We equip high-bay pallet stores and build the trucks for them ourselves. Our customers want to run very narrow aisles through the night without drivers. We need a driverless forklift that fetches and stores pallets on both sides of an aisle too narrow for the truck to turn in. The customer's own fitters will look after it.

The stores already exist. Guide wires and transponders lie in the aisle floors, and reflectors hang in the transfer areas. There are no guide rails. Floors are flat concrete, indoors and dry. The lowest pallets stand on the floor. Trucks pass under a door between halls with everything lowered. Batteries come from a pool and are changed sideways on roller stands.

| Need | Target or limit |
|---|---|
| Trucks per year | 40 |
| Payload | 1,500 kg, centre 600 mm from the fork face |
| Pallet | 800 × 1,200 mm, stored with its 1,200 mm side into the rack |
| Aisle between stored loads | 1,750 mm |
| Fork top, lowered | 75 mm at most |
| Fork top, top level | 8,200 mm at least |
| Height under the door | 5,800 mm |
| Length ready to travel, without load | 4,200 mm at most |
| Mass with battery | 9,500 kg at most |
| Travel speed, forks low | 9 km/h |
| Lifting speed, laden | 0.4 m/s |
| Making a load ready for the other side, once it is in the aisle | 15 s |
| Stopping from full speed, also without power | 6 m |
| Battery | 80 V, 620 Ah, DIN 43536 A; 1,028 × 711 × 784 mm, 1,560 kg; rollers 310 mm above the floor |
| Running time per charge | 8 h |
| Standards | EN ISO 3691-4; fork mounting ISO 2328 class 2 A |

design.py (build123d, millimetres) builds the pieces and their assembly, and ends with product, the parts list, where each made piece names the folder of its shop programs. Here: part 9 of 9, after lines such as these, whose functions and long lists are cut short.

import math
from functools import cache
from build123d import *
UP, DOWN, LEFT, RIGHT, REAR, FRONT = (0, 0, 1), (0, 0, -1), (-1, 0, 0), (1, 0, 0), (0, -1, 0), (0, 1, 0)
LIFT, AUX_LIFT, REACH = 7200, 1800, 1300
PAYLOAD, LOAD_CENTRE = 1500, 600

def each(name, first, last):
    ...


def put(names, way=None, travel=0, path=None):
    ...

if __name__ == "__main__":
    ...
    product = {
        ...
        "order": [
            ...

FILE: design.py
            {"group": "panel face", "steps": [
                put(["Panel face-1"]), put(["Panel lamp-1"], REAR, 35), put(["Panel stop button-1"], REAR, 35), put(["Key switch-1"], REAR, 35), put(["Round button-1"], REAR, 35),
                put(each("Square button", 1, 3), REAR, 35), put(each("Button nut", 2, 8), FRONT, 30), put(each("Pilot lamp", 1, 2), REAR, 35), put(each("Pilot nut", 1, 2), FRONT, 30),
                put(["Terminal-1", "Display-1"], REAR, 40), put(each("Face screw", 1, 2), REAR, 10),]},
            put(["@panel face"], REAR, 45), put(each("Face screw", 3, 6), REAR, 10), put(["Scanner bracket-1"], REAR, 20), put(["Scanner bracket-2"], FRONT, 20),
            put(each("Bracket screw", 1, 2), REAR, 18), put(each("Bracket screw", 3, 4), FRONT, 18),
            put(["Scanner body-1", "Scanner window-1", "Scanner front-1", "Scanner display-1", "Scanner plug-1"], REAR, 60),
            put(["Scanner body-2", "Scanner window-2", "Scanner front-2", "Scanner display-2", "Scanner plug-2"], FRONT, 60), put([*each("Button screw M6x12", 7, 8), *each("Button screw M6x12", 13, 14)], LEFT, 14),
            put(each("Button screw M6x12", 9, 12), RIGHT, 14), put(each("Wire antenna", 1, 2), DOWN, 20), put(each("Antenna screw", 1, 4), DOWN, 42), put(["Transponder reader-1"], DOWN, 20),
            put(each("Reader screw", 1, 2), DOWN, 52), put(each("Foot nut", 1, 2), DOWN, 12), put(each("Foot", 1, 2), DOWN, 60),
            {"group": "left wing", "steps": [
                put(["Wing-1"]), put(["Wing deck-1"], UP, 20),]},
            put(["@left wing"], UP, 20),
            {"group": "right wing", "steps": [
                put(["Wing-2"]), put(["Wing deck-2"], UP, 20),]},
            put(["@right wing"], UP, 20), put(each("Wing screw", 1, 6), UP, 32), put(each("Bumper spacer", 1, 4), REAR, 20), put(["Middle plate-1"], REAR, 120),
            put(each("Middle plate screw", 1, 4), REAR, 92),
            {"group": "scanner guard", "steps": [
                put(["Guard-1"]), put(["Guard shoe-1"], REAR, 20),]},
            put(["@scanner guard"], REAR, 120), put(each("Guard screw", 1, 2), REAR, 22), put(["Leg cover-1"], UP, 20), put(["Right leg cover-1"], UP, 20),
            put(each("Button screw M8x16", 21, 28), UP, 18),
            {"group": "hood", "steps": [
                put(["Hood-1"]), put(["Band-1"], REAR, 60), put(["Inset-1"], (0, -0.7071, 0.7071), 40), put(["Marker-1"], (0.7071, -0.7071, 0), 30),
                put(["Left marker-1"], (-0.7071, -0.7071, 0), 30),]},
            put(["@hood"], REAR, 500), put(each("Hood washer", 1, 3), (-0.9996, -0.0262, 0.0122), 5), put(each("Hood washer", 4, 6), (0.9996, -0.0262, 0.0122), 5),
            put(each("Button screw M8x16", 29, 31), (-0.9996, -0.0262, 0.0122), 18), put(each("Button screw M8x16", 32, 34), (0.9996, -0.0262, 0.0122), 18),
        ],
        "show": [
            {"move": {"traction": -360, "main lift": -2000}, "seconds": 1.5},
            {"move": {"reach": -REACH, "swivel": 180}, "seconds": 1.5},
            {"move": {"main lift": 100, "aux lift": 900}, "seconds": 1.2},
            {"move": {"reach": 0}, "seconds": 1},
            {"move": {"steering": 60, "aux lift": 1100}, "seconds": 0.8},
        ],
        "carries": [{"on": ["Fork-1", "Fork-2"], "newtons": PAYLOAD * 9.81}],
        "spec": {"grams": 8100000, "volts": 80, "run_hours": 8},
    }
